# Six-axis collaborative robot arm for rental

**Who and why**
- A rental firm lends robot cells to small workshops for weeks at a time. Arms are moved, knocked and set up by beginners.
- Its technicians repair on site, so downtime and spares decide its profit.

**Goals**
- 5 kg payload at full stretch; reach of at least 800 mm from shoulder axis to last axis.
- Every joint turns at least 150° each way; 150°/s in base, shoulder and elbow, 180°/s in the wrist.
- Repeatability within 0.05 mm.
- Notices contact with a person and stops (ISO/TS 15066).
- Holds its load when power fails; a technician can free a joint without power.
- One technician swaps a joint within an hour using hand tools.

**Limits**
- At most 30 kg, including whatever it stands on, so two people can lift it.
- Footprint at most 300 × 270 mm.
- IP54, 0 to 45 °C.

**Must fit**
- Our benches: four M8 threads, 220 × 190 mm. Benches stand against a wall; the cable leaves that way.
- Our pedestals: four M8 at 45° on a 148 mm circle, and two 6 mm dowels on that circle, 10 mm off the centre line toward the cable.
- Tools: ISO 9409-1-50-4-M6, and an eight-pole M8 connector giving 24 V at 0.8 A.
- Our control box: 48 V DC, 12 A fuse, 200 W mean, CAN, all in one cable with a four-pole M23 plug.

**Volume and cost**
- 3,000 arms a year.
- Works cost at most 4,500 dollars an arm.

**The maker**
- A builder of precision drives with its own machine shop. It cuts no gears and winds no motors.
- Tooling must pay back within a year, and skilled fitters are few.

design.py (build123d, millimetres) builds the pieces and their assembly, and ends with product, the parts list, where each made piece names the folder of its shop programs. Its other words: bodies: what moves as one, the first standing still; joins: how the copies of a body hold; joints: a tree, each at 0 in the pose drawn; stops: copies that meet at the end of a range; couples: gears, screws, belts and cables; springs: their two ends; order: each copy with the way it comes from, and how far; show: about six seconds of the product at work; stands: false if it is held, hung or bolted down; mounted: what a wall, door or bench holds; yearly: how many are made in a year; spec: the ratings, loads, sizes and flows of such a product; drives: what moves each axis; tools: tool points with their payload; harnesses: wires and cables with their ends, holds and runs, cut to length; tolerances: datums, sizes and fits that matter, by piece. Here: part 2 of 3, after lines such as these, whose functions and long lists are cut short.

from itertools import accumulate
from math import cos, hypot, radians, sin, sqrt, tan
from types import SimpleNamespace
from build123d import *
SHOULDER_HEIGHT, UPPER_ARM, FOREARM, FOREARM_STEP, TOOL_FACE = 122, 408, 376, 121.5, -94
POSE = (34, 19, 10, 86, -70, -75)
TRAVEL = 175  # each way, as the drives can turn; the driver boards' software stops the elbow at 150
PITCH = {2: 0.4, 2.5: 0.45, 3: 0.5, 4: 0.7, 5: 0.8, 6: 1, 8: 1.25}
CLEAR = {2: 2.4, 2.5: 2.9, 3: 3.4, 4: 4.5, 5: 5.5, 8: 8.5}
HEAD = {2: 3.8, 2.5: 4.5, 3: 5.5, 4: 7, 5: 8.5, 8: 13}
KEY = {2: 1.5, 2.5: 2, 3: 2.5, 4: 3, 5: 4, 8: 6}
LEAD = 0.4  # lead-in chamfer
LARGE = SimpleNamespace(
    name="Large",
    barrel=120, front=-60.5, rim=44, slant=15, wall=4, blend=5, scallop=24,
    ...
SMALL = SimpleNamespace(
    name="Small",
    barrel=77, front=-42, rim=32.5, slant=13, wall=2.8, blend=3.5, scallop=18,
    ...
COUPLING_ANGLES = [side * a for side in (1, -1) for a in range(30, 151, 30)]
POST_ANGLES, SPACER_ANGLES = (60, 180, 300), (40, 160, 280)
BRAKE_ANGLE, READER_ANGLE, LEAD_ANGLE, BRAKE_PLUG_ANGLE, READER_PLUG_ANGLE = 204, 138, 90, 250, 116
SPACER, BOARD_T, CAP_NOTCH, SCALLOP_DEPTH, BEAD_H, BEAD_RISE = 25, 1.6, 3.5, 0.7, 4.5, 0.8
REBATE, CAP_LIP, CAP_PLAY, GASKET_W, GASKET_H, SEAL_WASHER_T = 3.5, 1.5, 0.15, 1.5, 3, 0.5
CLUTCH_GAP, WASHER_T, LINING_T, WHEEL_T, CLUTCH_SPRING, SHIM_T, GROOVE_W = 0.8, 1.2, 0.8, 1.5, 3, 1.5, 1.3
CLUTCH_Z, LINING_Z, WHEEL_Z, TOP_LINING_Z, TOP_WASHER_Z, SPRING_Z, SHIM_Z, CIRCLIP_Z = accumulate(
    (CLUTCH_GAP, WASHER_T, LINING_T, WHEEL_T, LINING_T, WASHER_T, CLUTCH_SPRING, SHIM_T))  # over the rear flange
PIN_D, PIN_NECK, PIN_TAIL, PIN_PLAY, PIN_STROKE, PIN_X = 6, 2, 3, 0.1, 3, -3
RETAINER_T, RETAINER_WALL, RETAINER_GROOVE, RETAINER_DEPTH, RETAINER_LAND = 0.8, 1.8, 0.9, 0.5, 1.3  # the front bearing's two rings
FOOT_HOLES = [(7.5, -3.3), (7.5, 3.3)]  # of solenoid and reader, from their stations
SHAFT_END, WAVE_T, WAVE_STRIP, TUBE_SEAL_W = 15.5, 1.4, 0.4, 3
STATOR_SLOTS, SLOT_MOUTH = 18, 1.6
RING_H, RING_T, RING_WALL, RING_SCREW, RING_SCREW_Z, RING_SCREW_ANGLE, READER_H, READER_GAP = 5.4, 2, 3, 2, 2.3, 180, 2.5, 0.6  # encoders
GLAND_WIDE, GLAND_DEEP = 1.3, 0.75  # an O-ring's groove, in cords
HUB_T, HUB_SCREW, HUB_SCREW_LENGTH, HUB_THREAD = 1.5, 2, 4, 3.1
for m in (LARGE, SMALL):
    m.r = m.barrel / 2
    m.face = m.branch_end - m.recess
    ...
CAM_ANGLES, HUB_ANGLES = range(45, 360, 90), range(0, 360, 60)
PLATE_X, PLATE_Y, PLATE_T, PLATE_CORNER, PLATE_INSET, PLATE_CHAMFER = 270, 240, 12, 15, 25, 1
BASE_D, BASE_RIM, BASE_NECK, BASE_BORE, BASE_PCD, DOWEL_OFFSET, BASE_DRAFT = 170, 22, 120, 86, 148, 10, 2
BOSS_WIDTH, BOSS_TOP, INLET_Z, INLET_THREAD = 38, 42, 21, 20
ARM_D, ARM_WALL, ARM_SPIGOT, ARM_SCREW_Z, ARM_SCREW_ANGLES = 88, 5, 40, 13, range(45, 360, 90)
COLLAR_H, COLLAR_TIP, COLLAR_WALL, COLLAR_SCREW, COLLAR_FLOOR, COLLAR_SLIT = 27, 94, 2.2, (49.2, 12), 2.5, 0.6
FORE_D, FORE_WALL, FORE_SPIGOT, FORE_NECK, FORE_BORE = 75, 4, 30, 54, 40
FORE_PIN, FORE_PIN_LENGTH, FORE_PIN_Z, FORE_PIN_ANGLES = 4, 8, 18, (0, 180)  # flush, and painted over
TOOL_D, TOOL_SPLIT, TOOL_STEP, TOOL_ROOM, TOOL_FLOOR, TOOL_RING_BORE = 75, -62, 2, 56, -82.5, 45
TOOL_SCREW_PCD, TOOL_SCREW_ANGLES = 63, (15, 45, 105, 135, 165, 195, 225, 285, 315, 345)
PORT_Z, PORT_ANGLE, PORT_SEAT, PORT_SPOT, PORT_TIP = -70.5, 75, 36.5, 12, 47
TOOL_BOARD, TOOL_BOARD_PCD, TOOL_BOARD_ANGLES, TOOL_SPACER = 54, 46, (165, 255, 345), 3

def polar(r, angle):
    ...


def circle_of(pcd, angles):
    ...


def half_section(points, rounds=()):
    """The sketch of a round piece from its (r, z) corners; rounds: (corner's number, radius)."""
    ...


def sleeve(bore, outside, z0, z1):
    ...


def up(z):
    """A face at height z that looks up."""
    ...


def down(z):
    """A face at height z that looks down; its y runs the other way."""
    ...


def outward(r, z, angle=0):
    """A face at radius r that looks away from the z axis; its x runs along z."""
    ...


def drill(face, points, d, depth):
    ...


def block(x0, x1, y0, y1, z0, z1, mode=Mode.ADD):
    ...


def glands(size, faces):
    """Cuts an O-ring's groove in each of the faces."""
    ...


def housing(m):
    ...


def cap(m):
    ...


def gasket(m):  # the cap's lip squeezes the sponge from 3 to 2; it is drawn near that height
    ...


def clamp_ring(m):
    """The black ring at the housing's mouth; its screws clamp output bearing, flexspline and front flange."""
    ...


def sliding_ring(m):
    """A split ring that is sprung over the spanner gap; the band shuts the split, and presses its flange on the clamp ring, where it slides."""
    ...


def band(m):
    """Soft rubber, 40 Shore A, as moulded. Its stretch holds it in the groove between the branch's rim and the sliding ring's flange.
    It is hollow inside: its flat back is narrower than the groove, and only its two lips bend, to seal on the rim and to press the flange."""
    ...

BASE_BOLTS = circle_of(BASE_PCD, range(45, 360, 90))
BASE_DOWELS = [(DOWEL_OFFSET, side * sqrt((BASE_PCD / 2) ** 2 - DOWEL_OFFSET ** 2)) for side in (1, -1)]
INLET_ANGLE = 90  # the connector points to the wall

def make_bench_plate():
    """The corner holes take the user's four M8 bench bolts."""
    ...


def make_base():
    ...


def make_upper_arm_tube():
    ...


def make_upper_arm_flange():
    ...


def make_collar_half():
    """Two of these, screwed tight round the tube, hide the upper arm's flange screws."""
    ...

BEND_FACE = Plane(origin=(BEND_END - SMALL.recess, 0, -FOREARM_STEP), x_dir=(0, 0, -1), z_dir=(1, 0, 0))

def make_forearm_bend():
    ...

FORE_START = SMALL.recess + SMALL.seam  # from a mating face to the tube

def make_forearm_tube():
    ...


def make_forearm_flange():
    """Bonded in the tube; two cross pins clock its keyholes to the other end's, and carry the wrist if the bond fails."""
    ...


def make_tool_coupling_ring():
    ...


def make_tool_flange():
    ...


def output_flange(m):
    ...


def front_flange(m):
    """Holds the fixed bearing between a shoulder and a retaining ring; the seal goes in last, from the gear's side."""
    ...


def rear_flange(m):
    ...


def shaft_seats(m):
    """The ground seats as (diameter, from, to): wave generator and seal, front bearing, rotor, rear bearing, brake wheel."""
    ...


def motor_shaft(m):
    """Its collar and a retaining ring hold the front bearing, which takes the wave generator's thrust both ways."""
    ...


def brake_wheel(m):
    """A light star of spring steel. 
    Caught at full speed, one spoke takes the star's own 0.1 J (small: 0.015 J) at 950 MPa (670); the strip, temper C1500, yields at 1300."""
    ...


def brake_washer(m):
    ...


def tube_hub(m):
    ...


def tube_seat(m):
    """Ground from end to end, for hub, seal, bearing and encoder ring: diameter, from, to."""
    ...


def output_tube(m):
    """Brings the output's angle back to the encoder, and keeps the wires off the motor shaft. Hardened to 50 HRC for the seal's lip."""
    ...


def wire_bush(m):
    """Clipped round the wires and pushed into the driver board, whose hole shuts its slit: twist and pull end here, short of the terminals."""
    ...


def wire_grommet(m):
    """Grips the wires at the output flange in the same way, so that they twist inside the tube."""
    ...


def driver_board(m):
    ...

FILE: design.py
def make_tool_board():
    with BuildPart() as part:
        Cylinder(TOOL_BOARD / 2, BOARD_T, align=(Align.CENTER, Align.CENTER, Align.MIN))
        drill(up(BOARD_T), circle_of(TOOL_BOARD_PCD, TOOL_BOARD_ANGLES), 3.2, BOARD_T)
    return part.part


# ================================================================ drive train, bought
def circular_spline(m):  # its teeth and the flexspline's are left undrawn, and the wave generator is round
    with BuildPart() as part:
        revolve(half_section([(m.pitch_d / 2 + 0.4, m.web), (m.spline / 2, m.web, LEAD), (m.spline / 2, m.web + m.spline_t, 0.3),
                              (m.pitch_d / 2 + 0.4, m.web + m.spline_t)]), Axis.Z)
        glands(m.spline_seal, m.spline_faces)
        drill(down(m.web), circle_of(m.output_pcd, m.output_angles), CLEAR[m.gear_screw], m.spline_t)
    return part.part


def flexspline(m):
    """Hat-shaped: its brim is held, and the circular spline is the output."""
    r, brim, skin, teeth = m.pitch_d / 2, m.race / 2 - 2, m.brim_z - 0.5, m.web + m.spline_t
    with BuildPart() as part:
        revolve(half_section([(r - m.hat_wall, m.web + 0.8), (r + 0.3, m.web + 0.8), (r + 0.3, teeth), (r, teeth + 1), (r, skin - m.hat_wall), (brim, skin - m.hat_wall),
                              (brim, m.brim_z - m.brim), (m.gear / 2 - 0.01, m.brim_z - m.brim), (m.gear / 2 - 0.01, m.brim_z), (brim, m.brim_z), (brim, skin),
                              (r - m.hat_wall, skin)]), Axis.Z)
        glands(m.brim_seal, m.brim_faces)
        drill(up(m.brim_z), circle_of(m.gear_pcd, m.gear_angles), CLEAR[m.gear_screw], m.brim)
    return part.part


def wave_generator(m):
    r, web, well, seat = m.pitch_d / 2 - m.hat_wall - 0.1, m.shaft_start - m.cam_web, (m.cam_pcd + HEAD[m.cam_screw]) / 2 + 0.5, shaft_seats(m)[0][0] / 2
    z0, z1, z2 = m.web + 1, m.shaft_start + 2, m.shaft_start + m.cam_pilot
    with BuildPart() as part:
        revolve(half_section([(m.shaft_bore / 2, web), (well, web), (well, z0), (r - 4, z0), (r - 4, z0 + 1), (r - 1, z0 + 1), (r - 1, z0), (r, z0), (r, z1),
                              (r - 1, z1), (r - 1, z1 - 1), (r - 4, z1 - 1), (r - 4, z1), (seat + 2, z1), (seat + 2, z2), (seat, z2, 0.3),
                              (seat, m.shaft_start), (m.shaft_bore / 2, m.shaft_start)]), Axis.Z)
        drill(down(web), circle_of(m.cam_pcd, CAM_ANGLES), CLEAR[m.cam_screw], m.cam_web)
    return part.part


def raceway(m, r):
    middle, half = (m.race_face + m.brim_z - m.brim) / 2, m.size / 12
    return [(r, middle - 2 * half), (r - 2 * half, middle), (r, middle + 2 * half)]


def output_thread(m):
    return m.output_length + m.gear_screw + 1.7 - m.flange_t - m.spline_t


def roller_bearing_inner(m):
    """Its recess, ground with the raceway, centres the circular spline."""
    z0, z1, r, bore = m.web + m.spline_t, m.brim_z - m.brim - 1, m.race / 2 - 0.05, m.pitch_d / 2 + 0.8
    with BuildPart() as part:
        revolve(half_section([(bore, z0), (m.spline / 2, z0), (m.spline / 2, z0 - m.spline_pilot, 0.3), (r, z0 - m.spline_pilot), *raceway(m, r), (r, z1), (bore, z1)]), Axis.Z)
        drill(down(z0), circle_of(m.output_pcd, m.output_angles), m.gear_screw, output_thread(m))
    return part.part


def roller_bearing_outer(m):
    z0, z1, r = m.race_face, m.brim_z - m.brim, m.race / 2
    with BuildPart() as part:
        revolve(half_section([(m.gear / 2 - 0.01, z0, 0.3), (r, z0), *raceway(m, r), (r, z1), (m.gear / 2 - 0.01, z1, 0.3)]), Axis.Z)
        drill(down(z0), circle_of(m.gear_pcd, m.gear_angles), CLEAR[m.gear_screw], z1 - z0)
    return part.part


def stator_stack(m):
    """Each slot opens to the bore, so that the magnets' flux runs through the teeth and their coils."""
    deep = (m.stator - m.air_gap) / 4
    with BuildPart() as part:
        with BuildSketch(up(m.stack_z)):
            Circle(m.stator / 2)
            Circle(m.air_gap / 2, mode=Mode.SUBTRACT)
            with PolarLocations((m.stator + m.air_gap) / 4 - 0.8, STATOR_SLOTS):
                Rectangle(deep, m.air_gap / 10, mode=Mode.SUBTRACT)
            with PolarLocations(m.air_gap / 2, STATOR_SLOTS):
                Rectangle(deep, SLOT_MOUTH, mode=Mode.SUBTRACT)
        extrude(amount=m.stack)
    return part.part


def stator_windings(m):
    z0, z1, bore, r = m.stack_z - m.winding, m.stack_end + m.winding, m.air_gap / 2 + 0.5, m.stator / 2 - m.stator_rim - 0.5
    with BuildPart() as part:
        revolve(half_section([(bore, z0, 1), (r, z0, 1), (r, z1, 1), (bore, z1, 1)]), Axis.Z)
        add(stator_stack(m), mode=Mode.SUBTRACT)
    return part.part


def rotor(m):
    with BuildPart() as part:
        with BuildSketch(up(m.stack_z)):
            Circle(m.air_gap / 2 - 0.6)
            Circle(m.rotor_bore / 2, mode=Mode.SUBTRACT)
            with PolarLocations(m.air_gap / 2, 16):
                Rectangle(4.5, 0.8, mode=Mode.SUBTRACT)
        extrude(amount=m.stack)
    return part.part


def bearing_ring(size, outer):
    bore, outside, width = size
    seat, land = (outside if outer else bore) / 2, bore / 2 + 0.16 * (outside - bore) + 0.05 * outer
    raceway = [(land, width / 2 - 1), (land - 0.5, width / 2), (land, width / 2 + 1)]
    with BuildPart() as part:
        revolve(half_section([(seat, 0, 0.3), (land, 0), *raceway, (land, width), (seat, width, 0.3)]), Axis.Z)
    return part.part


def shaft_seal(size):
    bore, r, width = size[0] / 2, size[1] / 2, size[2]
    wall = min(1, (r - bore) / 4)
    with BuildPart() as part:
        revolve(half_section([(r, 0), (r, width), (bore + wall, width), (bore, 1), (bore + 0.6 * wall, 0.3), (bore + 1.4 * wall, 0.6), (bore + 1.9 * wall, width - wall),
                              (r - wall, width - wall), (r - wall, 0)]), Axis.Z)
    return part.part


def o_ring(bore, cord):
    with BuildPart() as part:
        Torus((bore + cord) / 2, cord / 2)
    return part.part


def wave_washer(bore, outside, height, strip):
    """Three waves, at the fitted height."""
    wave = (height - strip) / 2
    rims = [Edge.make_spline([(*polar(d / 2, a), wave + wave * cos(radians(3 * a))) for a in range(0, 360, 10)], periodic=True) for d in (bore, outside)]
    with BuildPart() as part:
        extrude(Face.make_surface_from_curves(*rims), strip, dir=(0, 0, 1))
    return part.part


def circlip(m):
    (thickness, width), r = m.circlip, m.groove / 2
    lugs = [(-r - 2, side * 2.8) for side in (1, -1)]
    with BuildPart() as part:
        with BuildSketch():
            with Locations((width / 4, 0)):
                Circle(r + 0.75 * width)
            with Locations(*lugs):
                Circle(1.9)
            Circle(r, mode=Mode.SUBTRACT)
            with Locations((-r, 0)):
                Rectangle(10, 2, mode=Mode.SUBTRACT)
        extrude(amount=thickness)
        drill(up(thickness), lugs, 1.7, thickness)
    return part.part


def plain_bush(bore, outside, length):
    with BuildPart() as part:
        revolve(sleeve(bore, outside, 0, length), Axis.Z)
    return part.part


def shaft_retainer(m):  # the two turns of a spiral ring are drawn as one
    return plain_bush(m.shaft_groove, m.shaft_groove + 2 * RETAINER_WALL, RETAINER_T)


def bore_retainer(m):
    return plain_bush(m.bore_groove - 2 * RETAINER_WALL, m.bore_groove, RETAINER_T)


def encoder_ring(bore, outside):
    hub = bore / 2 + RING_WALL
    with BuildPart() as part:
        revolve(half_section([(bore / 2, 0), (hub, 0), (hub, RING_H - RING_T), (outside / 2, RING_H - RING_T), (outside / 2, RING_H), (bore / 2, RING_H)]), Axis.Z)
        drill(outward(hub, RING_SCREW_Z, RING_SCREW_ANGLE), [(0, 0)], RING_SCREW, hub)
    return part.part


READER_Z = 16.3


def make_motor_encoder_reader():
    with BuildPart() as part:
        block(1, 10.5, -6, 6, 0, 2)
        block(1, 4.5, -6, 6, 0, READER_Z + 2.5)
        block(-9.5, 4.5, -4, 4, READER_Z - 2.5, READER_Z + 2.5)
        drill(up(2), FOOT_HOLES, CLEAR[2.5], 2)
    return part.part


def make_output_encoder_reader():
    with BuildPart() as part:
        block(-3, 3, -4, 4, -READER_H, 0)
    return part.part


PIN_FOOT, PIN_SHOULDER, PIN_TOP = -9.5, WHEEL_Z - CLUTCH_GAP, 30
ARMATURE_D, ARMATURE_Z, COIL_D, COIL_Z, COIL_TOP, SHELL_D, PIN_SPRING = 5, 11.5, 10.6, 6.8, 19, 12, (2.6, 3.2)
CONE_TIP, CONE_ROOT, CONE_TOP, CONE_PLAY, SHELL_TOP = 3.3, 4.2, 14, 0.2, 21
LINER = 0.2  # the armature runs in a PTFE liner, which is left undrawn


def make_solenoid_frame():
    """A closed steel shell on a foot: it carries the coil's flux, and keeps it from the encoders.
    Its pole is a hollow cone, whose rim stops the armature; the foot's arm stops the risen bolt, outside the flux's way."""
    stop, pole, pocket, mouth = PIN_SHOULDER + PIN_STROKE, ARMATURE_D / 2, (CONE_TIP + CONE_PLAY) / 2, (CONE_ROOT + CONE_PLAY) / 2
    with BuildPart() as part:
        block(3.5, 10.5, -6, 6, 0, 2)
        block(3.5, 4.5, -6, 6, 0, COIL_Z)
        block(PIN_X, 4.5, -6, 6, stop, COIL_Z)
        with Locations((PIN_X, 0, COIL_Z - 1)):
            Cylinder(SHELL_D / 2, SHELL_TOP - COIL_Z + 1, align=(Align.CENTER, Align.CENTER, Align.MIN))
        drill(up(COIL_TOP), [(PIN_X, 0)], COIL_D + 0.2, COIL_TOP - COIL_Z)
        revolve(Pos(PIN_X, 0) * half_section([(pocket, COIL_Z), (pole, COIL_Z), (pole, CONE_TOP), (mouth, CONE_TOP), (pocket, ARMATURE_Z)]), Axis((PIN_X, 0, 0), (0, 0, 1)))
        drill(up(COIL_Z), [(PIN_X, 0)], PIN_NECK + 0.4, COIL_Z - stop)
        drill(up(SHELL_TOP), [(PIN_X, 0)], ARMATURE_D + 2 * LINER, SHELL_TOP - COIL_TOP)
        drill(up(2), FOOT_HOLES, CLEAR[2.5], 2)
    return part.part


def make_brake_pin():
    """As the live coil holds it, down, with the spokes passing its neck. With the power off its spring lifts the bolt between them;
    with the cap off, a finger on its tail, which stands through the board, frees the joint."""
    # The hardened bolt, the neck of non-magnetic stainless steel and the soft iron armature are drawn as one
    bolt, neck, core, tail = (PIN_D - PIN_PLAY) / 2, PIN_NECK / 2, ARMATURE_D / 2, PIN_TAIL / 2
    with BuildPart() as part:
        revolve(half_section([(0, PIN_FOOT), (bolt, PIN_FOOT, LEAD), (bolt, PIN_SHOULDER, 0.2), (neck, PIN_SHOULDER), (neck, ARMATURE_Z), (CONE_TIP / 2, ARMATURE_Z),
                              (CONE_ROOT / 2, CONE_TOP), (core, CONE_TOP), (core, SHELL_TOP), (tail, SHELL_TOP), (tail, PIN_TOP, LEAD), (0, PIN_TOP)]), Axis.Z)
    return part.part


# ================================================================ connectors and fasteners, bought
INLET_DEPTH, PORT_DEPTH = 12, 7


def make_base_connector():
    with BuildPart() as part:
        revolve(half_section([(0, -INLET_DEPTH), (INLET_THREAD / 2, -INLET_DEPTH, 0.8), (INLET_THREAD / 2, 0), (14, 0), (14, 10), (11.5, 10), (11.5, 18, 0.6),
                              (9.5, 18), (9.5, 8), (0, 8)]), Axis.Z)
        with BuildSketch(up(1)):
            RegularPolygon(15, 6, major_radius=False, rotation=30)
        extrude(amount=8)
        with BuildSketch(up(8)), PolarLocations(5, 4):
            Circle(1)
        extrude(amount=8)
    return part.part


def make_tool_connector():
    with BuildPart() as part:
        revolve(half_section([(0, -PORT_DEPTH), (4, -PORT_DEPTH), (4, 0), (5.5, 0), (5.5, 2), (4, 2), (4, 8), (3, 8), (3, 3), (0, 3)]), Axis.Z)
        with BuildSketch(up(3)), PolarLocations(1.9, 8):
            Circle(0.3)
        extrude(amount=4)
    return part.part


def make_connector_cap():
    top = PORT_TIP - PORT_SEAT
    with BuildPart() as part:
        revolve(half_section([(4, 2), (5.8, 2), (5.8, top, 0.5), (0, top), (0, top - 1.5), (4, top - 1.5)]), Axis.Z)
        with BuildSketch(), PolarLocations(5.9, 20):
            Rectangle(0.7, 0.7, rotation=45)
        extrude(amount=top, mode=Mode.SUBTRACT)
    return part.part


def socket(key, top, depth):
    with BuildSketch(up(top)) as hexagon:
        RegularPolygon(key / 2, 6, major_radius=False)
    extrude(hexagon.sketch, depth, dir=(0, 0, -1), mode=Mode.SUBTRACT)


def cap_screw(d, length):
    with BuildPart() as part:
        revolve(half_section([(0, -length), (d / 2, -length, 0.12 * d), (d / 2, 0), (HEAD[d] / 2, 0), (HEAD[d] / 2, d, 0.1 * d), (0, d)]), Axis.Z)
        socket(KEY[d], d, 0.55 * d)
    return part.part


def coupling_screw(m):  # its captive washer is drawn as one with it
    d, length, (washer, t) = m.coupling, m.coupling_length, m.washer
    flats, height = {3: (5.5, 2), 5: (8, 3.5)}[d]
    with BuildPart() as part:
        revolve(half_section([(0, t - length), (d / 2, t - length, 0.12 * d), (d / 2, 0), (washer / 2, 0), (washer / 2, t), (0, t)]), Axis.Z)
        with BuildSketch(up(t)):
            RegularPolygon(flats / 2, 6, major_radius=False)
        extrude(amount=height)
    return part.part


def make_encoder_screw():  # ISO 4026 M2x3
    with BuildPart() as part:
        revolve(half_section([(0, -RING_WALL), (RING_SCREW / 2, -RING_WALL, 0.24), (RING_SCREW / 2, 0), (0, 0)]), Axis.Z)
        socket(0.9, 0, 1.2)
    return part.part


def make_forearm_pin():  # ISO 2338 4 m6 x 8
    with BuildPart() as part:
        revolve(half_section([(0, 0), (FORE_PIN / 2, 0, LEAD), (FORE_PIN / 2, FORE_PIN_LENGTH, LEAD), (0, FORE_PIN_LENGTH)]), Axis.Z)
    return part.part


def make_arm_tube_screw():  # ISO 7380 M5x10
    with BuildPart() as part:
        revolve(half_section([(0, -10), (2.5, -10, 0.6), (2.5, 0), (4.75, 0), (4.75, 0.4), (4.3, 1.1), (1.9, 2.75), (0, 2.75)]), Axis.Z)
        socket(3, 2.75, 1.65)
    return part.part


def make_tool_ring_screw():  # ISO 10642 M2.5x12
    with BuildPart() as part:
        revolve(half_section([(0, -12), (1.25, -12, 0.25), (1.25, -1.55), (2.8, 0), (0, 0)]), Axis.Z)
        socket(1.5, 0, 1.1)
    return part.part


def make_collar_screw():  # tapping screw 2.9x9.5
    with BuildPart() as part:
        revolve(half_section([(0, -9.5), (0.3, -9.5), (1.45, -7.2), (1.45, 0), (2.75, 0), (2.75, 2.4, 1), (0, 2.4)]), Axis.Z)
        socket(2, 2.4, 1.3)
    return part.part


STUD = 4


def standoff(length):
    with BuildPart() as part:
        with BuildSketch():
            RegularPolygon(2.75, 6, major_radius=False, rotation=30)
        extrude(amount=length)
        Cylinder(1.5, STUD, align=(Align.CENTER, Align.CENTER, Align.MAX))
        drill(up(length), [(0, 0)], 3, 7)
    return part.part


# ================================================================ the made pieces of the two module sizes
def make_large_housing():
    return housing(LARGE)


def make_small_housing():
    return housing(SMALL)


def make_large_cap():
    return cap(LARGE)


def make_small_cap():
    return cap(SMALL)


def make_large_clamp_ring():
    return clamp_ring(LARGE)


def make_small_clamp_ring():
    return clamp_ring(SMALL)


def make_large_sliding_ring():
    return sliding_ring(LARGE)


def make_small_sliding_ring():
    return sliding_ring(SMALL)


def make_large_band():
    return band(LARGE)


def make_small_band():
    return band(SMALL)


def make_large_output_flange():
    return output_flange(LARGE)


def make_small_output_flange():
    return output_flange(SMALL)


def make_large_front_flange():
    return front_flange(LARGE)


def make_small_front_flange():
    return front_flange(SMALL)


def make_large_rear_flange():
    return rear_flange(LARGE)


def make_small_rear_flange():
    return rear_flange(SMALL)


def make_large_motor_shaft():
    return motor_shaft(LARGE)


def make_small_motor_shaft():
    return motor_shaft(SMALL)


def make_large_brake_wheel():
    return brake_wheel(LARGE)


def make_small_brake_wheel():
    return brake_wheel(SMALL)


def make_large_brake_washer():
    return brake_washer(LARGE)


def make_small_brake_washer():
    return brake_washer(SMALL)


def make_large_tube_hub():
    return tube_hub(LARGE)


def make_small_tube_hub():
    return tube_hub(SMALL)


def make_large_output_tube():
    return output_tube(LARGE)


def make_small_output_tube():
    return output_tube(SMALL)


def make_large_wire_bush():
    return wire_bush(LARGE)


def make_small_wire_bush():
    return wire_bush(SMALL)


def make_large_wire_grommet():
    return wire_grommet(LARGE)


def make_small_wire_grommet():
    return wire_grommet(SMALL)


def make_large_driver_board():
    return driver_board(LARGE)


def make_small_driver_board():
    return driver_board(SMALL)


# ================================================================ where everything stands
def spin(angle):
    return Rot(0, 0, angle)


def lift(z):
    return Pos(0, 0, z)


def branch(m):
    return outward(m.face, 0).location


SIZES = [LARGE] * 3 + [SMALL] * 3
BASE = lift(PLATE_T) * spin(INLET_ANGLE)
HOUSING, OUTPUT = [None] * 6, [None] * 6  # each module's frame on its housing's side and on its output's side
OUTPUT[0] = BASE * lift(SHOULDER_HEIGHT)
HOUSING[0] = OUTPUT[0] * spin(180 - INLET_ANGLE + POSE[0])
OUTPUT[1] = HOUSING[0] * branch(LARGE) * lift(-LARGE.mate)
HOUSING[1] = OUTPUT[1] * spin(POSE[1])
HOUSING[2] = HOUSING[1] * Pos(UPPER_ARM, 0, 0) * spin(180)
OUTPUT[2] = HOUSING[2] * spin(180 + POSE[2])
HOUSING[3] = OUTPUT[2] * Pos(FOREARM, 0, -FOREARM_STEP) * Rot(0, 180, 0)
OUTPUT[3] = HOUSING[3] * spin(POSE[3])
for k in (4, 5):
    HOUSING[k] = OUTPUT[k - 1] * lift(SMALL.mate) * branch(SMALL).inverse()
    OUTPUT[k] = HOUSING[k] * spin(POSE[k])
ARM_ENDS = [HOUSING[k] * branch(LARGE) * lift(LARGE.recess) for k in (1, 2)]
COLLAR_HALVES = [end * spin(a) for end in ARM_ENDS for a in (0, 180)]
FORE_ENDS = [OUTPUT[2] * BEND_FACE.location, HOUSING[3] * branch(SMALL)]
TOOL = OUTPUT[5]
PORT = TOOL * outward(PORT_SEAT, PORT_Z, PORT_ANGLE).location
INLET = BASE * outward(BASE_D / 2, INLET_Z).location
LARGE.housings, LARGE.outputs, SMALL.housings, SMALL.outputs = HOUSING[:3], OUTPUT[:3], HOUSING[3:], OUTPUT[3:]
LARGE.seams = [at * lift(LARGE.mate) for at in LARGE.outputs]
SMALL.seams = [at * lift(SMALL.mate) for at in SMALL.outputs] + FORE_ENDS


def ring(pcd, angles, z):
    return [spin(a) * Pos(pcd / 2, 0, z) for a in angles]


def station(k, r, angle):
    """On the rear flange, beside the brake wheel."""
    return HOUSING[k] * spin(angle) * Pos(r, 0, SIZES[k].deck)


def copies(piece, frames, *spots):
    return [frame * spot * piece for frame in frames for spot in spots or [Location()]]


def locator(m):
    return outward(m.recess_d / 2, m.locator_z).location


def in_glands(size, faces):
    return [lift(z + inward * GLAND_DEEP * size[1] / 2) for z, inward in faces]


def ring_screw(r, z):
    """The set screw of an encoder ring that stands at z, with its tip at radius r."""
    return outward(r + RING_WALL, z + RING_SCREW_Z, RING_SCREW_ANGLE).location


FLATS = spin(RING_SCREW_ANGLE - 90)
CENTRE_BUSHES = [at * lift(m.board_z + BOARD_T) for at, m in zip(HOUSING, SIZES)]
EDGE_BUSHES = [at * Pos(m.edge_bush, 0) for at, m in zip(CENTRE_BUSHES, SIZES)]  # wrist 1 is fed by the thick wires, and takes the large bush
RING_SCREWS = [at * ring_screw(*tip) for at, m in zip(HOUSING, SIZES) for tip in ((m.flats / 2, m.groove_top), (tube_seat(m)[0] / 2, m.output_ring_z))]
BRAKES = [station(k, m.brake_r, BRAKE_ANGLE) for k, m in enumerate(SIZES)]
READERS = [station(k, m.reader_r, READER_ANGLE) for k, m in enumerate(SIZES)]
PINS = [at * Pos(PIN_X, 0, 0) for at in BRAKES]
SPACERS = [at * spot for at, m in zip(HOUSING, SIZES) for spot in ring(m.spacer_pcd, SPACER_ANGLES, m.deck)]
CAP_SEATS = [at * spot for at, m in zip(HOUSING, SIZES) for spot in ring(m.post_pcd, POST_ANGLES, m.top - CAP_NOTCH)]

if __name__ == "__main__":
    L, S = LARGE, SMALL
    assembly = Compound(children=[
        Location() * make_bench_plate(),  # Bench plate-1
        BASE * make_base(),  # Base-1
        *copies(cap_screw(8, 30), [BASE], *[Pos(*p, BASE_RIM - 1) for p in BASE_BOLTS]),  # Base bolt
        *copies(plain_bush(0, 6, 20), [BASE], *[Pos(*p, -PLATE_T) for p in BASE_DOWELS]),  # Base dowel
        INLET * make_base_connector(),  # Base connector-1
        ARM_ENDS[0] * make_upper_arm_tube(),  # Upper arm tube-1
        *copies(make_upper_arm_flange(), ARM_ENDS),  # Upper arm flange
        *copies(make_arm_tube_screw(), ARM_ENDS, *[outward(ARM_D / 2, ARM_SCREW_Z, a).location for a in ARM_SCREW_ANGLES]),  # Arm tube screw
        *copies(cap_screw(5, 14), ARM_ENDS, *ring(L.coupling_pcd, COUPLING_ANGLES, 0)),  # Arm flange screw
        *copies(make_collar_half(), COLLAR_HALVES),  # Collar half
        *copies(make_collar_screw(), COLLAR_HALVES, Plane.ZX.offset(COLLAR_FLOOR).location * Pos(*COLLAR_SCREW[::-1])),  # Collar screw
        OUTPUT[2] * make_forearm_bend(),  # Forearm bend-1
        FORE_ENDS[0] * lift(FORE_START) * make_forearm_tube(),  # Forearm tube-1
        *copies(make_forearm_flange(), FORE_ENDS),  # Forearm flange
        *copies(make_forearm_pin(), FORE_ENDS, *[outward(FORE_D / 2 - FORE_PIN_LENGTH, FORE_START + FORE_PIN_Z, a).location for a in FORE_PIN_ANGLES]),  # Forearm pin
        TOOL * make_tool_coupling_ring(),  # Tool coupling ring-1
        TOOL * make_tool_flange(),  # Tool flange-1
        *copies(make_tool_ring_screw(), [TOOL], *ring(TOOL_SCREW_PCD, TOOL_SCREW_ANGLES, S.mate - 0.2)),  # Tool ring screw
        TOOL * lift(TOOL_FLOOR + TOOL_SPACER) * make_tool_board(),  # Tool board-1
        *copies(plain_bush(3.2, 6, TOOL_SPACER), [TOOL], *ring(TOOL_BOARD_PCD, TOOL_BOARD_ANGLES, TOOL_FLOOR)),  # Tool board spacer
        *copies(cap_screw(3, 10), [TOOL], *ring(TOOL_BOARD_PCD, TOOL_BOARD_ANGLES, TOOL_FLOOR + TOOL_SPACER + BOARD_T)),  # Tool board screw
        PORT * make_tool_connector(),  # Tool connector-1
        PORT * make_connector_cap(),  # Connector cap-1
        *copies(make_large_housing(), L.housings),  # Large housing
        *copies(make_large_cap(), L.housings),  # Large cap
        *copies(gasket(L), L.housings),  # Large gasket
        *copies(make_large_clamp_ring(), L.housings),  # Large clamp ring
        *copies(make_large_front_flange(), L.housings),  # Large front flange
        *copies(make_large_rear_flange(), L.housings),  # Large rear flange
        *copies(make_large_motor_shaft(), L.housings, FLATS),  # Large motor shaft
        *copies(make_large_brake_wheel(), L.housings, lift(L.deck + WHEEL_Z)),  # Large brake wheel
        *copies(make_large_brake_washer(), L.housings, *[lift(L.deck + z) * FLATS for z in (CLUTCH_Z, TOP_WASHER_Z)]),  # Large brake washer
        *copies(plain_bush(L.wheel_bore + 0.5, L.clutch, LINING_T), L.housings, *[lift(L.deck + z) for z in (LINING_Z, TOP_LINING_Z)]),  # Large brake lining
        *copies(plain_bush(L.wheel_bore + 0.5, L.clutch, CLUTCH_SPRING), L.housings, lift(L.deck + SPRING_Z)),  # Large clutch spring
        *copies(plain_bush(L.wheel_bore, L.clutch, SHIM_T), L.housings, lift(L.deck + SHIM_Z)),  # Large clutch shim
        *copies(circlip(L), L.housings, lift(L.circlip_z)),  # Large circlip
        *copies(make_large_driver_board(), L.housings, lift(L.board_z)),  # Large driver board
        *copies(make_large_output_flange(), L.outputs),  # Large output flange
        *copies(make_large_tube_hub(), L.outputs),  # Large tube hub
        *copies(make_large_output_tube(), L.outputs),  # Large output tube
        *copies(make_large_wire_bush(), CENTRE_BUSHES[:3] + EDGE_BUSHES[:4]),  # Large wire bush
        *copies(make_large_wire_grommet(), L.outputs, down(L.mate).location),  # Large wire grommet
        *copies(make_large_sliding_ring(), L.seams, lift(L.recess)),  # Large sliding ring
        *copies(make_large_band(), L.seams, lift(L.recess)),  # Large band
        *copies(circular_spline(L), L.outputs),  # Large circular spline
        *copies(flexspline(L), L.housings),  # Large flexspline
        *copies(wave_generator(L), L.housings),  # Large wave generator
        *copies(roller_bearing_inner(L), L.outputs),  # Large output bearing inner ring
        *copies(roller_bearing_outer(L), L.housings),  # Large output bearing outer ring
        *copies(stator_stack(L), L.housings),  # Large motor stator
        *copies(stator_windings(L), L.housings),  # Large motor windings
        *copies(rotor(L), L.housings),  # Large motor rotor
        *copies(bearing_ring(L.front_bearing, False), L.housings, lift(L.bearing_z)),  # Large front bearing inner ring
        *copies(bearing_ring(L.front_bearing, True), L.housings, lift(L.bearing_z)),  # Large front bearing outer ring
        *copies(shaft_retainer(L), L.housings, lift(L.bearing_z - RETAINER_T)),  # Large shaft retaining ring
        *copies(bore_retainer(L), L.housings, lift(L.bearing_end)),  # Large bore retaining ring
        *copies(bearing_ring(L.rear_bearing, False), L.housings, lift(L.rear_boss)),  # Large rear bearing inner ring
        *copies(bearing_ring(L.rear_bearing, True), L.housings, lift(L.rear_boss)),  # Large rear bearing outer ring
        *copies(shaft_seal(L.seal), L.housings, lift(L.seal_z)),  # Large shaft seal
        *copies(wave_washer(L.rear_bearing[1] - 4.6, L.rear_bearing[1] - 0.4, WAVE_T, WAVE_STRIP), L.housings, lift(L.rear_boss + L.rear_bearing[2])),  # Large wave washer
        *copies(bearing_ring(L.tube_bearing, False), L.outputs, lift(L.tube_bearing_z)),  # Large tube bearing inner ring
        *copies(bearing_ring(L.tube_bearing, True), L.housings, lift(L.tube_bearing_z)),  # Large tube bearing outer ring
        *copies(shaft_seal(L.tube_seal), L.housings, lift(L.shaft_start + LEAD)),  # Large tube seal
        *copies(o_ring(*L.brim_seal), L.housings, *in_glands(L.brim_seal, L.brim_faces)),  # Large brim O-ring

        *copies(o_ring(*L.spline_seal), L.outputs, *in_glands(L.spline_seal, L.spline_faces)),  # Large spline O-ring
        *copies(o_ring(*L.hub_seal), L.outputs, lift(L.hub_seal_z)),  # Large hub O-ring
        *copies(encoder_ring(*L.motor_ring), L.housings, lift(L.groove_top)),  # Large motor encoder ring
        *copies(encoder_ring(*L.output_ring), L.housings, lift(L.output_ring_z)),  # Large output encoder ring
        *copies(standoff(L.post), L.housings, *ring(L.post_pcd, POST_ANGLES, L.deck)),  # Large cap post
        *copies(cap_screw(L.gear_screw, L.gear_length), L.housings, *[down(L.ring_face + L.gear_sink).location * at for at in ring(L.gear_pcd, L.gear_angles, 0)]),  # Large gear screw
        *copies(cap_screw(L.gear_screw, L.output_length), L.outputs, *[down(L.mate + L.gear_screw + 0.2).location * at for at in ring(L.output_pcd, L.output_angles, 0)]),  # Large output screw
        *copies(cap_screw(L.cam_screw, L.cam_length), L.housings, *[down(L.shaft_start - L.cam_web).location * at for at in ring(L.cam_pcd, CAM_ANGLES, 0)]),  # Large generator screw
        *copies(cap_screw(L.gear_screw, 2 * L.gear_screw + 4), L.housings, *ring(L.rear_pcd, L.rear_angles, L.deck)),  # Large rear screw
        *copies(coupling_screw(L), L.seams, *ring(L.coupling_pcd, COUPLING_ANGLES, L.flange_t)),  # Large coupling screw
        *copies(cap_screw(L.locator, 6), L.seams + [end * lift(-L.recess) for end in ARM_ENDS], locator(L)),  # Large locating screw
        *copies(make_small_housing(), S.housings),  # Small housing
        *copies(make_small_cap(), S.housings),  # Small cap
        *copies(gasket(S), S.housings),  # Small gasket
        *copies(make_small_clamp_ring(), S.housings),  # Small clamp ring
        *copies(make_small_front_flange(), S.housings),  # Small front flange
        *copies(make_small_rear_flange(), S.housings),  # Small rear flange
        *copies(make_small_motor_shaft(), S.housings, FLATS),  # Small motor shaft
        *copies(make_small_brake_wheel(), S.housings, lift(S.deck + WHEEL_Z)),  # Small brake wheel
        *copies(make_small_brake_washer(), S.housings, *[lift(S.deck + z) * FLATS for z in (CLUTCH_Z, TOP_WASHER_Z)]),  # Small brake washer
        *copies(plain_bush(S.wheel_bore + 0.5, S.clutch, LINING_T), S.housings, *[lift(S.deck + z) for z in (LINING_Z, TOP_LINING_Z)]),  # Small brake lining
        *copies(plain_bush(S.wheel_bore + 0.5, S.clutch, CLUTCH_SPRING), S.housings, lift(S.deck + SPRING_Z)),  # Small clutch spring
        *copies(plain_bush(S.wheel_bore, S.clutch, SHIM_T), S.housings, lift(S.deck + SHIM_Z)),  # Small clutch shim
        *copies(circlip(S), S.housings, lift(S.circlip_z)),  # Small circlip
        *copies(make_small_driver_board(), S.housings, lift(S.board_z)),  # Small driver board
        *copies(make_small_output_flange(), S.outputs),  # Small output flange
        *copies(make_small_tube_hub(), S.outputs),  # Small tube hub
        *copies(make_small_output_tube(), S.outputs),  # Small output tube
        *copies(make_small_wire_bush(), CENTRE_BUSHES[3:] + EDGE_BUSHES[4:]),  # Small wire bush
        *copies(make_small_wire_grommet(), S.outputs, down(S.mate).location),  # Small wire grommet
        *copies(make_small_sliding_ring(), S.seams, lift(S.recess)),  # Small sliding ring
        *copies(make_small_band(), S.seams, lift(S.recess)),  # Small band
        *copies(circular_spline(S), S.outputs),  # Small circular spline
        *copies(flexspline(S), S.housings),  # Small flexspline
        *copies(wave_generator(S), S.housings),  # Small wave generator
        *copies(roller_bearing_inner(S), S.outputs),  # Small output bearing inner ring
        *copies(roller_bearing_outer(S), S.housings),  # Small output bearing outer ring
        *copies(stator_stack(S), S.housings),  # Small motor stator
        *copies(stator_windings(S), S.housings),  # Small motor windings
        *copies(rotor(S), S.housings),  # Small motor rotor
        *copies(bearing_ring(S.front_bearing, False), S.housings, lift(S.bearing_z)),  # Small front bearing inner ring
        *copies(bearing_ring(S.front_bearing, True), S.housings, lift(S.bearing_z)),  # Small front bearing outer ring
        *copies(shaft_retainer(S), S.housings, lift(S.bearing_z - RETAINER_T)),  # Small shaft retaining ring
        *copies(bore_retainer(S), S.housings, lift(S.bearing_end)),  # Small bore retaining ring
        *copies(bearing_ring(S.rear_bearing, False), S.housings, lift(S.rear_boss)),  # Small rear bearing inner ring
        *copies(bearing_ring(S.rear_bearing, True), S.housings, lift(S.rear_boss)),  # Small rear bearing outer ring
        *copies(shaft_seal(S.seal), S.housings, lift(S.seal_z)),  # Small shaft seal
        *copies(wave_washer(S.rear_bearing[1] - 4.6, S.rear_bearing[1] - 0.4, WAVE_T, WAVE_STRIP), S.housings, lift(S.rear_boss + S.rear_bearing[2])),  # Small wave washer
        *copies(bearing_ring(S.tube_bearing, False), S.outputs, lift(S.tube_bearing_z)),  # Small tube bearing inner ring
        *copies(bearing_ring(S.tube_bearing, True), S.housings, lift(S.tube_bearing_z)),  # Small tube bearing outer ring
        *copies(shaft_seal(S.tube_seal), S.housings, lift(S.shaft_start + LEAD)),  # Small tube seal
        *copies(o_ring(*S.brim_seal), S.housings, *in_glands(S.brim_seal, S.brim_faces)),  # Small brim O-ring
        *copies(o_ring(*S.spline_seal), S.outputs, *in_glands(S.spline_seal, S.spline_faces)),  # Small spline O-ring
        *copies(o_ring(*S.hub_seal), S.outputs, lift(S.hub_seal_z)),  # Small hub O-ring
        *copies(encoder_ring(*S.motor_ring), S.housings, lift(S.groove_top)),  # Small motor encoder ring
        *copies(encoder_ring(*S.output_ring), S.housings, lift(S.output_ring_z)),  # Small output encoder ring
        *copies(standoff(S.post), S.housings, *ring(S.post_pcd, POST_ANGLES, S.deck)),  # Small cap post
        *copies(cap_screw(S.gear_screw, S.gear_length), S.housings, *[down(S.ring_face + S.gear_sink).location * at for at in ring(S.gear_pcd, S.gear_angles, 0)]),  # Small gear screw
        *copies(cap_screw(S.gear_screw, S.output_length), S.outputs, *[down(S.mate + S.gear_screw + 0.2).location * at for at in ring(S.output_pcd, S.output_angles, 0)]),  # Small output screw
        *copies(cap_screw(S.cam_screw, S.cam_length), S.housings, *[down(S.shaft_start - S.cam_web).location * at for at in ring(S.cam_pcd, CAM_ANGLES, 0)]),  # Small generator screw
        *copies(cap_screw(S.gear_screw, 2 * S.gear_screw + 4), S.housings, *ring(S.rear_pcd, S.rear_angles, S.deck)),  # Small rear screw
        *copies(coupling_screw(S), S.seams, *ring(S.coupling_pcd, COUPLING_ANGLES, S.flange_t)),  # Small coupling screw
        *copies(cap_screw(S.locator, 6), S.seams, locator(S)),  # Small locating screw
        *copies(cap_screw(HUB_SCREW, HUB_SCREW_LENGTH), [at * down(m.mate).location * spot for at, m in zip(OUTPUT, SIZES) for spot in ring(m.hub_pcd, HUB_ANGLES, 0)]),  # Hub screw
        *copies(make_encoder_screw(), RING_SCREWS),  # Encoder screw
        *copies(make_solenoid_frame(), BRAKES),  # Brake solenoid frame
        *copies(plain_bush(ARMATURE_D + 2 * LINER, COIL_D, COIL_TOP - COIL_Z), PINS, lift(COIL_Z)),  # Brake solenoid coil
        *copies(make_brake_pin(), PINS),  # Brake pin
        *copies(plain_bush(*PIN_SPRING, ARMATURE_Z - COIL_Z), PINS, lift(COIL_Z)),  # Brake spring
        *copies(make_motor_encoder_reader(), READERS),  # Motor encoder reader
        *copies(cap_screw(2.5, 5), [at for pair in zip(BRAKES, READERS) for at in pair], *[Pos(*p, 2) for p in FOOT_HOLES]),  # Bracket screw
        *copies(make_output_encoder_reader(), [at * spin(m.sensor_angle) * Pos(m.track, 0, m.board_z) for at, m in zip(HOUSING, SIZES)]),  # Output encoder reader
        *copies(standoff(SPACER), SPACERS),  # Board spacer
        *copies(cap_screw(3, 6), SPACERS, lift(SPACER + BOARD_T)),  # Board screw
        *copies(plain_bush(3, 6, SEAL_WASHER_T), CAP_SEATS),  # Sealing washer
        *copies(cap_screw(3, 8), CAP_SEATS, lift(SEAL_WASHER_T)),  # Cap screw
    ])


# ================================================================ product
def point(frame, x=0, y=0, z=0):
    return [round(v, 3) for v in (frame * Pos(x, y, z)).position]


def way(frame, x=0, y=0, z=1):
    return [round(v, 6) for v in ((frame * Pos(x, y, z)).position - frame.position).normalized()]


def numbered(piece, count, lot=0):
    return [f"{piece}-{lot * count + n + 1}" for n in range(count)]


def several(k, piece, count):
    """The copies in joint k of a piece of its size (lower case), or of one that all six share (capitalised)."""
    return numbered(f"{SIZES[k].name} {piece}", count, k % 3) if piece[0].islower() else numbered(piece, count, k)


def one(k, piece):
    return several(k, piece, 1)[0]


def each(k, *pieces):
    return [one(k, piece) for piece in pieces]


def made(name, material, finish, **more):
    return {name: {"folder": name.lower().replace(" ", "_"), "material": material, "finish": finish, **more}}


def unit(bought, material, finish, grams, **more):
    return {"bought": bought, "material": material, "finish": finish, "grams": grams, **more}


def screw(standard, d, length, finish="blackened steel"):  # blackened ones are 10.9 or 12.9; all but the caps' get medium threadlocker
    return {"bought": f"{standard} M{d}x{length}", "finish": finish}


def thread(male, d, z0, z1, at=(0, 0), pitch=None):
    return {"male": male, "d": d, "pitch": pitch or PITCH[d], "from": [*at, z0], "to": [*at, z1]}


def post(length):
    return unit(f"male-female hexagon standoff M3 x {length} + {STUD}, 5.5 across flats, nickel-plated brass", "brass", "nickel", round(0.22 * length, 1),
                threads=[thread(True, 3, 0, -STUD), thread(False, 3, length, length - 7)])


def encoder(size, kind, grams):
    bore, outside = size
    tip, head = ([*polar(r, RING_SCREW_ANGLE), RING_SCREW_Z] for r in (bore / 2, bore / 2 + RING_WALL))
    return unit(f"magnetic encoder ring {outside:g}, bore {bore}, set-screw hub, {kind}", "stainless steel", "dark grey steel", grams,
                threads=[{"male": False, "d": RING_SCREW, "pitch": PITCH[RING_SCREW], "from": head, "to": tip}])


ORANGE, BLACK, ANODISED = "#f07c22 paint", "#17171a paint", "#17171a anodised"
SOLENOID = "spring-applied pin brake: tubular locking solenoid 48 V, 6 W to pull in, 0.5 W to hold, conical pole, bolt 6, stroke 3, spring 0.7 N held and 0.4 N risen, with release tail"


def module_pieces(m):
    z, pick = m.name, lambda large, small: large if m is LARGE else small
    gear = f"strain wave reducer, hollow hat set {m.size}, {m.ratio} to 1, {m.rated} N m mean, {m.peak} N m peak, {m.shock} N m in a shock, cam bore {m.front_bearing[0]} -0.004/-0.017"
    rollers = f"sealed crossed roller bearing for hat set {m.size}, {pick('65 x 110 x 23, 21.8 kN, 260', '37 x 70 x 17, 5.8 kN, 74')} N m tilting, spline pilot {m.spline} matched within 0.01"
    motor = f"frameless torque motor {m.stator} x {m.stack}, bore {m.rotor_bore}, {pick('2.4 N m, 48 V, 3100 rpm', '0.42 N m, 48 V, 3800 rpm')}"
    front = pick(unit("deep groove ball bearing 61806-2Z, 30 x 42 x 7", "bearing steel", "ground steel", 13), {"bought": "BEARING 6804"})
    rear = {"bought": pick("BEARING 6805", "BEARING 6803")}
    steady = unit("deep groove ball bearing {}-2Z, {} x {} x {}".format(pick("61701", "MR128"), *m.tube_bearing), "bearing steel", "ground steel", pick(1.5, 0.5))
    spline_top, clutch = m.web + m.spline_t, f"{m.wheel_bore + 0.5} x {m.clutch}"
    return {
        **made(f"{z} housing", "aluminium A380", ORANGE),
        **made(f"{z} cap", "PC-ABS", "#1b1b1e plastic"),
        **made(f"{z} clamp ring", "aluminium 6061-T6", ANODISED),
        **made(f"{z} front flange", "aluminium 6061-T6", "aluminium"),
        **made(f"{z} rear flange", "aluminium 6061-T6", "aluminium"),
        **made(f"{z} motor shaft", "alloy steel 42CrMo4", "bright steel"),
        **made(f"{z} brake wheel", "stainless spring steel 301", "stainless steel"),
        **made(f"{z} brake washer", "stainless steel 304", "stainless steel"),
        **made(f"{z} driver board", "FR4", "green"),
        **made(f"{z} output flange", "aluminium 7075-T6", ANODISED),
        **made(f"{z} tube hub", "aluminium 6061-T6", "aluminium"),
        **made(f"{z} output tube", "stainless steel 420", "stainless steel"),
        **made(f"{z} wire bush", "rubber NBR", "black rubber"),
        **made(f"{z} wire grommet", "rubber NBR", "black rubber"),
        **made(f"{z} sliding ring", "acetal (POM)", "black plastic", flexible=True),
        **made(f"{z} band", "rubber NBR", "black rubber"),
        f"{z} circular spline": unit(gear, "cast iron", "grey steel", pick(180, 38)),
        f"{z} flexspline": unit(gear, "alloy steel", "bright steel", pick(150, 48)),
        f"{z} wave generator": unit(gear, "bearing steel", "bright steel", pick(175, 32)),
        f"{z} output bearing inner ring": unit(rollers, "bearing steel", "ground steel", pick(380, 115), threads=[
            thread(False, m.gear_screw, spline_top, spline_top + output_thread(m), at) for at in circle_of(m.output_pcd, m.output_angles)]),
        f"{z} output bearing outer ring": unit(rollers, "bearing steel", "ground steel", pick(460, 140)),
        f"{z} motor stator": unit(motor, "laminated silicon steel", "steel", pick(291, 69)),
        f"{z} motor windings": unit(motor, "copper, potted", "copper", pick(170, 43)),
        f"{z} motor rotor": unit(motor, "steel ring with neodymium magnets", "nickel", pick(191, 49)),
        f"{z} front bearing inner ring": front, f"{z} front bearing outer ring": front,
        f"{z} rear bearing inner ring": rear, f"{z} rear bearing outer ring": rear,
        **{f"{z} {seat} retaining ring": unit(f"spiral retaining ring, light series, for a {seat} of {size}, {RETAINER_T} thick, groove {groove:g} x {RETAINER_GROOVE}",
                                              "spring steel", "bright steel", round(0.035 * size, 1), flexible=True)
           for seat, size, groove in zip(("shaft", "bore"), m.front_bearing, (m.shaft_groove, m.bore_groove))},
        f"{z} shaft seal": unit("rotary shaft seal {} x {} x {}, type A, nbr".format(*m.seal), "rubber", "black rubber", pick(8, 3)),
        f"{z} wave washer": unit(f"wave spring washer for a bore of {m.rear_bearing[1]}, {WAVE_STRIP} thick, {pick(4, 2.2)} high free, 40 N at {WAVE_T}",
                                 "spring steel", "bright steel", pick(0.73, 0.49), flexible=True),
        # The clutch spring is drawn as its envelope
        f"{z} clutch spring": unit(f"crest-to-crest wave spring {clutch}, strip {m.clutch_strip}, 4 turns of 3.5 waves, {m.clutch_free} high free, {m.clutch_force} N at {CLUTCH_SPRING}",
                                   "spring steel", "bright steel", pick(4.6, 1.2)),
        f"{z} brake lining": unit(f"brake friction lining {clutch} x {LINING_T}, dry, friction 0.4 on steel; a pair holds {m.slip} N m",
                                  "phenolic with aramid fibre", "dark brown plastic", pick(0.4, 0.2)),
        f"{z} clutch shim": unit(f"support shim ring {m.wheel_bore} x {m.clutch} x {SHIM_T}, picked from 0.8 to 2.2 thick for a measured slip torque of {m.slip} N m, within a tenth",
                                 "spring steel", "bright steel", pick(3.3, 1.7)),
        f"{z} circlip": unit(f"circlip DIN 471 {m.wheel_bore} x {m.circlip[0]}", "spring steel", "blackened steel", pick(1.8, 0.7), flexible=True),
        f"{z} gasket": unit(f"closed-cell EPDM sponge cord {GASKET_W} x {GASKET_H}, joined to a ring of {2 * m.lip:.0f}", "foam", "black rubber", pick(0.6, 0.4)),
        f"{z} tube bearing inner ring": steady, f"{z} tube bearing outer ring": steady,
        f"{z} tube seal": unit("rotary shaft seal {} x {} x {}, type G, nbr".format(*m.tube_seal), "rubber", "black rubber", pick(0.9, 0.4)),
        **{f"{z} {seat} O-ring": {"bought": "ORING {}x{}".format(*size)} for seat, size in (("brim", m.brim_seal), ("spline", m.spline_seal), ("hub", m.hub_seal))},
        f"{z} motor encoder ring": encoder(m.motor_ring, "incremental", pick(38, 8)),
        f"{z} output encoder ring": encoder(m.output_ring, "absolute 18 bit", pick(14, 8)),
        f"{z} cap post": post(m.post),
        f"{z} gear screw": screw("ISO4762", m.gear_screw, m.gear_length),
        f"{z} output screw": screw("ISO4762", m.gear_screw, m.output_length),
        f"{z} generator screw": screw("ISO4762", m.cam_screw, m.cam_length),
        f"{z} rear screw": screw("ISO4762", m.gear_screw, 2 * m.gear_screw + 4),
        f"{z} coupling screw": unit("hexagon screw with captive hardened washer, ISO 10644 M{} x {}, 10.9, washer {} x {}".format(m.coupling, m.coupling_length, *m.washer),
                                    "alloy steel", "blackened steel", pick(4.1, 1.1), threads=[thread(True, m.coupling, -1, m.washer[1] - m.coupling_length)]),
        f"{z} locating screw": screw("ISO4762", m.locator, 6)}


PIECES = {
    **made("Bench plate", "aluminium 6061-T6", BLACK),
    **made("Base", "aluminium A356", BLACK),
    **made("Upper arm tube", "aluminium 6061-T6", ORANGE),
    **made("Upper arm flange", "aluminium 6061-T6", "aluminium"),
    **made("Collar half", "PC-ABS", "#1b1b1e plastic"),
    **made("Forearm bend", "aluminium A356", ORANGE),
    **made("Forearm tube", "aluminium 6061-T6", ORANGE),
    **made("Forearm flange", "aluminium 6061-T6", "aluminium"),
    **made("Tool coupling ring", "aluminium 6061-T6", ANODISED),
    **made("Tool flange", "aluminium 6061-T6", ANODISED),
    **made("Tool board", "FR4", "green"),
    **module_pieces(LARGE), **module_pieces(SMALL),
    "Base bolt": screw("ISO4762", 8, 30),
    "Base dowel": {"bought": "ISO2338 6x20"},
    "Base connector": unit("circular connector M23, panel, 4 pins, 48 V, 28 A, thread M20x1.5, with leads", "brass", "nickel", 70,
                           threads=[thread(True, INLET_THREAD, 0, -INLET_DEPTH, pitch=1.5)]),
    "Arm tube screw": screw("ISO7380", 5, 10),
    "Arm flange screw": screw("ISO4762", 5, 14),
    "Forearm pin": {"bought": f"ISO2338 {FORE_PIN}x{FORE_PIN_LENGTH}", "finish": ORANGE},
    "Collar screw": {"bought": "TAPPING 2.9x9.5", "finish": "blackened steel"},
    "Tool ring screw": screw("ISO10642", 2.5, 12, "stainless steel"),
    "Tool board spacer": unit("aluminium spacer, plain, M3 x 3", "aluminium", "aluminium", 0.2),
    "Tool board screw": screw("ISO4762", 3, 10, "zinc steel"),
    "Tool connector": unit("circular connector M8 A, 8 pins, panel, front mount, 30 V, 1.5 A, with leads", "brass", "nickel", 6,
                           threads=[thread(True, 8, 0, -PORT_DEPTH, pitch=1), thread(True, 8, 2, 8, pitch=1)]),
    "Connector cap": unit("knurled sealing cap M8x1", "aluminium", "aluminium", 1.4, threads=[thread(False, 8, 2, 9, pitch=1)]),
    "Brake solenoid frame": unit(SOLENOID, "zinc steel", "zinc steel", 7),
    "Brake solenoid coil": unit(SOLENOID, "copper wire", "copper", 7),
    "Brake pin": unit(SOLENOID, "hardened steel", "steel", 4.6),
    "Brake spring": unit(SOLENOID, "spring steel", "steel", 0.06, flexible=True),  # a coil spring, drawn as its envelope
    "Motor encoder reader": unit("incremental magnetic encoder reader, 3.3 V, A B Z, with leads", "plastic", "black plastic", 4),
    "Output encoder reader": unit("absolute magnetic encoder reader module, 18 bit, 3.3 V, SPI, air gap 0.3 to 0.9", "plastic", "black plastic", 0.4),
    "Hub screw": screw("ISO4762", HUB_SCREW, HUB_SCREW_LENGTH, "zinc steel"),
    "Encoder screw": screw("ISO4026", RING_SCREW, RING_WALL),
    "Bracket screw": screw("ISO4762", 2.5, 5),
    "Board spacer": post(SPACER),
    "Board screw": screw("ISO4762", 3, 6, "zinc steel"),
    "Sealing washer": unit("flat sealing washer 3 x 6 x 0.5, fibre-reinforced NBR", "rubber", "black rubber", 0.02),
    "Cap screw": screw("ISO4762", 3, 8)}

AXES = ["base", "shoulder", "elbow", "wrist 1", "wrist 2", "wrist 3"]
LINKS = ["foot", "shoulder link", "upper arm", "forearm", "wrist 1 link", "wrist 2 link", "tool end"]
HOUSING_LINK = [LINKS[k] for k in (1, 2, 2, 3, 4, 5)]
OUTPUT_LINK = [LINKS[k] for k in (0, 1, 3, 4, 5, 6)]


def seam_copies(m, n):
    """Coupling screws, locating screw, sliding ring and band of the n-th seam of a size."""
    return numbered(f"{m.name} coupling screw", 10, n), *(f"{m.name} {piece}-{n + 1}" for piece in ("locating screw", "sliding ring", "band"))


def edge_bush(k):
    return f"Large wire bush-{k + 4}" if k < 4 else f"Small wire bush-{k}"


BODIES = {link: [] for link in LINKS}
BODIES["foot"] += ["Bench plate-1", "Base-1", "Base connector-1", *numbered("Base bolt", 4), *numbered("Base dowel", 2)]
BODIES["upper arm"] += ["Upper arm tube-1", *numbered("Upper arm flange", 2), *numbered("Arm tube screw", 8), *numbered("Arm flange screw", 20),
                        *numbered("Collar half", 4), *numbered("Collar screw", 4), "Large locating screw-4", "Large locating screw-5"]
BODIES["forearm"] += ["Forearm bend-1", "Forearm tube-1", *numbered("Forearm flange", 2), *numbered("Forearm pin", 4)]
BODIES["tool end"] += ["Tool coupling ring-1", "Tool flange-1", "Tool board-1", "Tool connector-1", "Connector cap-1", *numbered("Tool ring screw", 10),
                       *numbered("Tool board spacer", 3), *numbered("Tool board screw", 3)]
JOINS = [[dowel, "Bench plate-1", "press"] for dowel in numbered("Base dowel", 2)]  # m6 in H7, a light fit; bench and base shut them in
JOINS += [[flange, f"{link} tube-1", "glue"] for link in ("Upper arm", "Forearm") for flange in numbered(f"{link} flange", 2)]
JOINS += [[pin, seat, "press"] for n in (0, 1) for pin in numbered("Forearm pin", 2, n) for seat in (f"Forearm flange-{n + 1}", "Forearm tube-1")]
JOINS += [[half, "Upper arm tube-1", "clamp"] for half in numbered("Collar half", 4)]
JOINTS, COUPLES, STOPS, SPRINGS, DRIVES = [], [], [], [], []
SEAMS = [(SIZES[k], k % 3, OUTPUT_LINK[k], one(k, "output flange")) for k in range(6)] + [(SMALL, 3 + n, "forearm", f"Forearm flange-{n + 1}") for n in (0, 1)]
for m, n, link, flange in SEAMS:
    screws, locating, sliding, rubber = seam_copies(m, n)
    BODIES[link] += [*screws, locating, sliding, rubber]
    JOINS += [[rubber, sliding, "press"]]  # the band is stretched over the ring
for k, (axis, m) in enumerate(zip(AXES, SIZES)):
    motor, clutch, brake = f"{axis} rotor", f"{axis} brake wheel", f"{axis} brake"
    BODIES[HOUSING_LINK[k]] += each(
        k, "housing", "cap", "gasket", "clamp ring", "front flange", "rear flange", "driver board", "flexspline", "output bearing outer ring", "motor stator",
        "motor windings", "front bearing outer ring", "bore retaining ring", "rear bearing outer ring", "shaft seal", "wave washer", "Brake solenoid frame",
        "Brake solenoid coil", "Brake spring", "Motor encoder reader", "Output encoder reader", "wire bush") + [edge_bush(k)]
    for piece, count in (("gear screw", m.gear_count), ("rear screw", 4), ("cap post", 3), ("Bracket screw", 4), ("Board spacer", 3), ("Board screw", 3),
                         ("Sealing washer", 3), ("Cap screw", 3), ("brim O-ring", 2)):
        BODIES[HOUSING_LINK[k]] += several(k, piece, count)
    BODIES[OUTPUT_LINK[k]] += [*each(k, "output flange", "circular spline", "output bearing inner ring", "tube hub", "hub O-ring", "output tube", "output encoder ring",
                                     "tube bearing inner ring", "wire grommet"),
                               *several(k, "output screw", 2 * m.output_pairs), *several(k, "Hub screw", 6), *several(k, "spline O-ring", 2), several(k, "Encoder screw", 2)[1]]
    BODIES[motor] = [*each(k, "motor shaft", "motor rotor", "wave generator", "front bearing inner ring", "rear bearing inner ring", "tube bearing outer ring", "tube seal",
                           "shaft retaining ring", "clutch spring", "clutch shim", "circlip", "motor encoder ring"),
                     *several(k, "brake washer", 2), *several(k, "brake lining", 2), *several(k, "generator screw", 4), several(k, "Encoder screw", 2)[0]]
    BODIES[clutch], BODIES[brake] = each(k, "brake wheel"), each(k, "Brake pin")
    # Glue is a retaining compound, and epoxy on the linings. The shaft seals come oversize for their bores, and are drawn as fitted
    JOINS += [[*each(k, a, b), how] for a, b, how in (
        ("motor stator", "housing", "glue"), ("motor rotor", "motor shaft", "glue"), ("output tube", "tube hub", "glue"),
        ("tube bearing outer ring", "motor shaft", "glue"), ("tube seal", "motor shaft", "press"),
        ("front bearing inner ring", "motor shaft", "press"), ("rear bearing inner ring", "motor shaft", "press"), ("shaft seal", "front flange", "press"),
        ("Output encoder reader", "driver board", "solder"), ("wire bush", "driver board", "press"), ("wire grommet", "output tube", "press"))]
    JOINS += [[edge_bush(k), one(k, "driver board"), "press"], *[[*pair, "glue"] for pair in zip(several(k, "brake lining", 2), several(k, "brake washer", 2))]]
    line = {"at": point(HOUSING[k], z=m.race_face), "axis": way(HOUSING[k])}
    JOINTS += [{"name": axis, "type": "hinge", "on": LINKS[k], "moves": LINKS[k + 1], **line, "range": [-TRAVEL - POSE[k], TRAVEL - POSE[k]]},
               {"name": motor, "type": "hinge", "on": HOUSING_LINK[k], "moves": motor, **line},
               {"name": clutch, "type": "hinge", "on": motor, "moves": clutch, "at": point(HOUSING[k], z=m.deck + WHEEL_Z + WHEEL_T / 2), "axis": way(HOUSING[k]),
                "holds_by": [several(k, "brake lining", 2)[1], one(k, "brake wheel")]},
               {"name": brake, "type": "slide", "on": HOUSING_LINK[k], "moves": brake, "at": point(PINS[k]), "axis": way(PINS[k]), "range": [0, PIN_STROKE]}]
    COUPLES += [{"follows": motor, "drive": axis, "ratio": m.ratio if k > 1 else -m.ratio, "between": each(k, "wave generator", "circular spline"), "unit": True}]
    STOPS += [{"joint": brake, "at": end, "between": each(k, "Brake pin", "Brake solenoid frame")} for end in (0, PIN_STROKE)]
    SPRINGS += [{"copy": one(k, "Brake spring"), "from": [HOUSING_LINK[k], point(PINS[k], z=COIL_Z)], "to": [brake, point(PINS[k], z=ARMATURE_Z)]}]
    DRIVES += [{"joint": axis, "by": each(k, "motor stator", "motor rotor"), "rated": m.rated, "peak": m.peak, "speed": m.speed, "brake": True}]


# ---------------------------------------------------------------- order of assembly
def put(names, frame, travel, x=0, y=0, z=1):
    return {"put": [names] if isinstance(names, str) else names, "from": way(frame, x, y, z), "travel": travel}


def wire_grips(k):
    """Once the wires lie in the open tube, the slit grommet and the slit bush are clipped round them and pushed home."""
    return [put(each(k, "wire grommet"), HOUSING[k], 50, z=-1), put(each(k, "wire bush"), HOUSING[k], 30)]
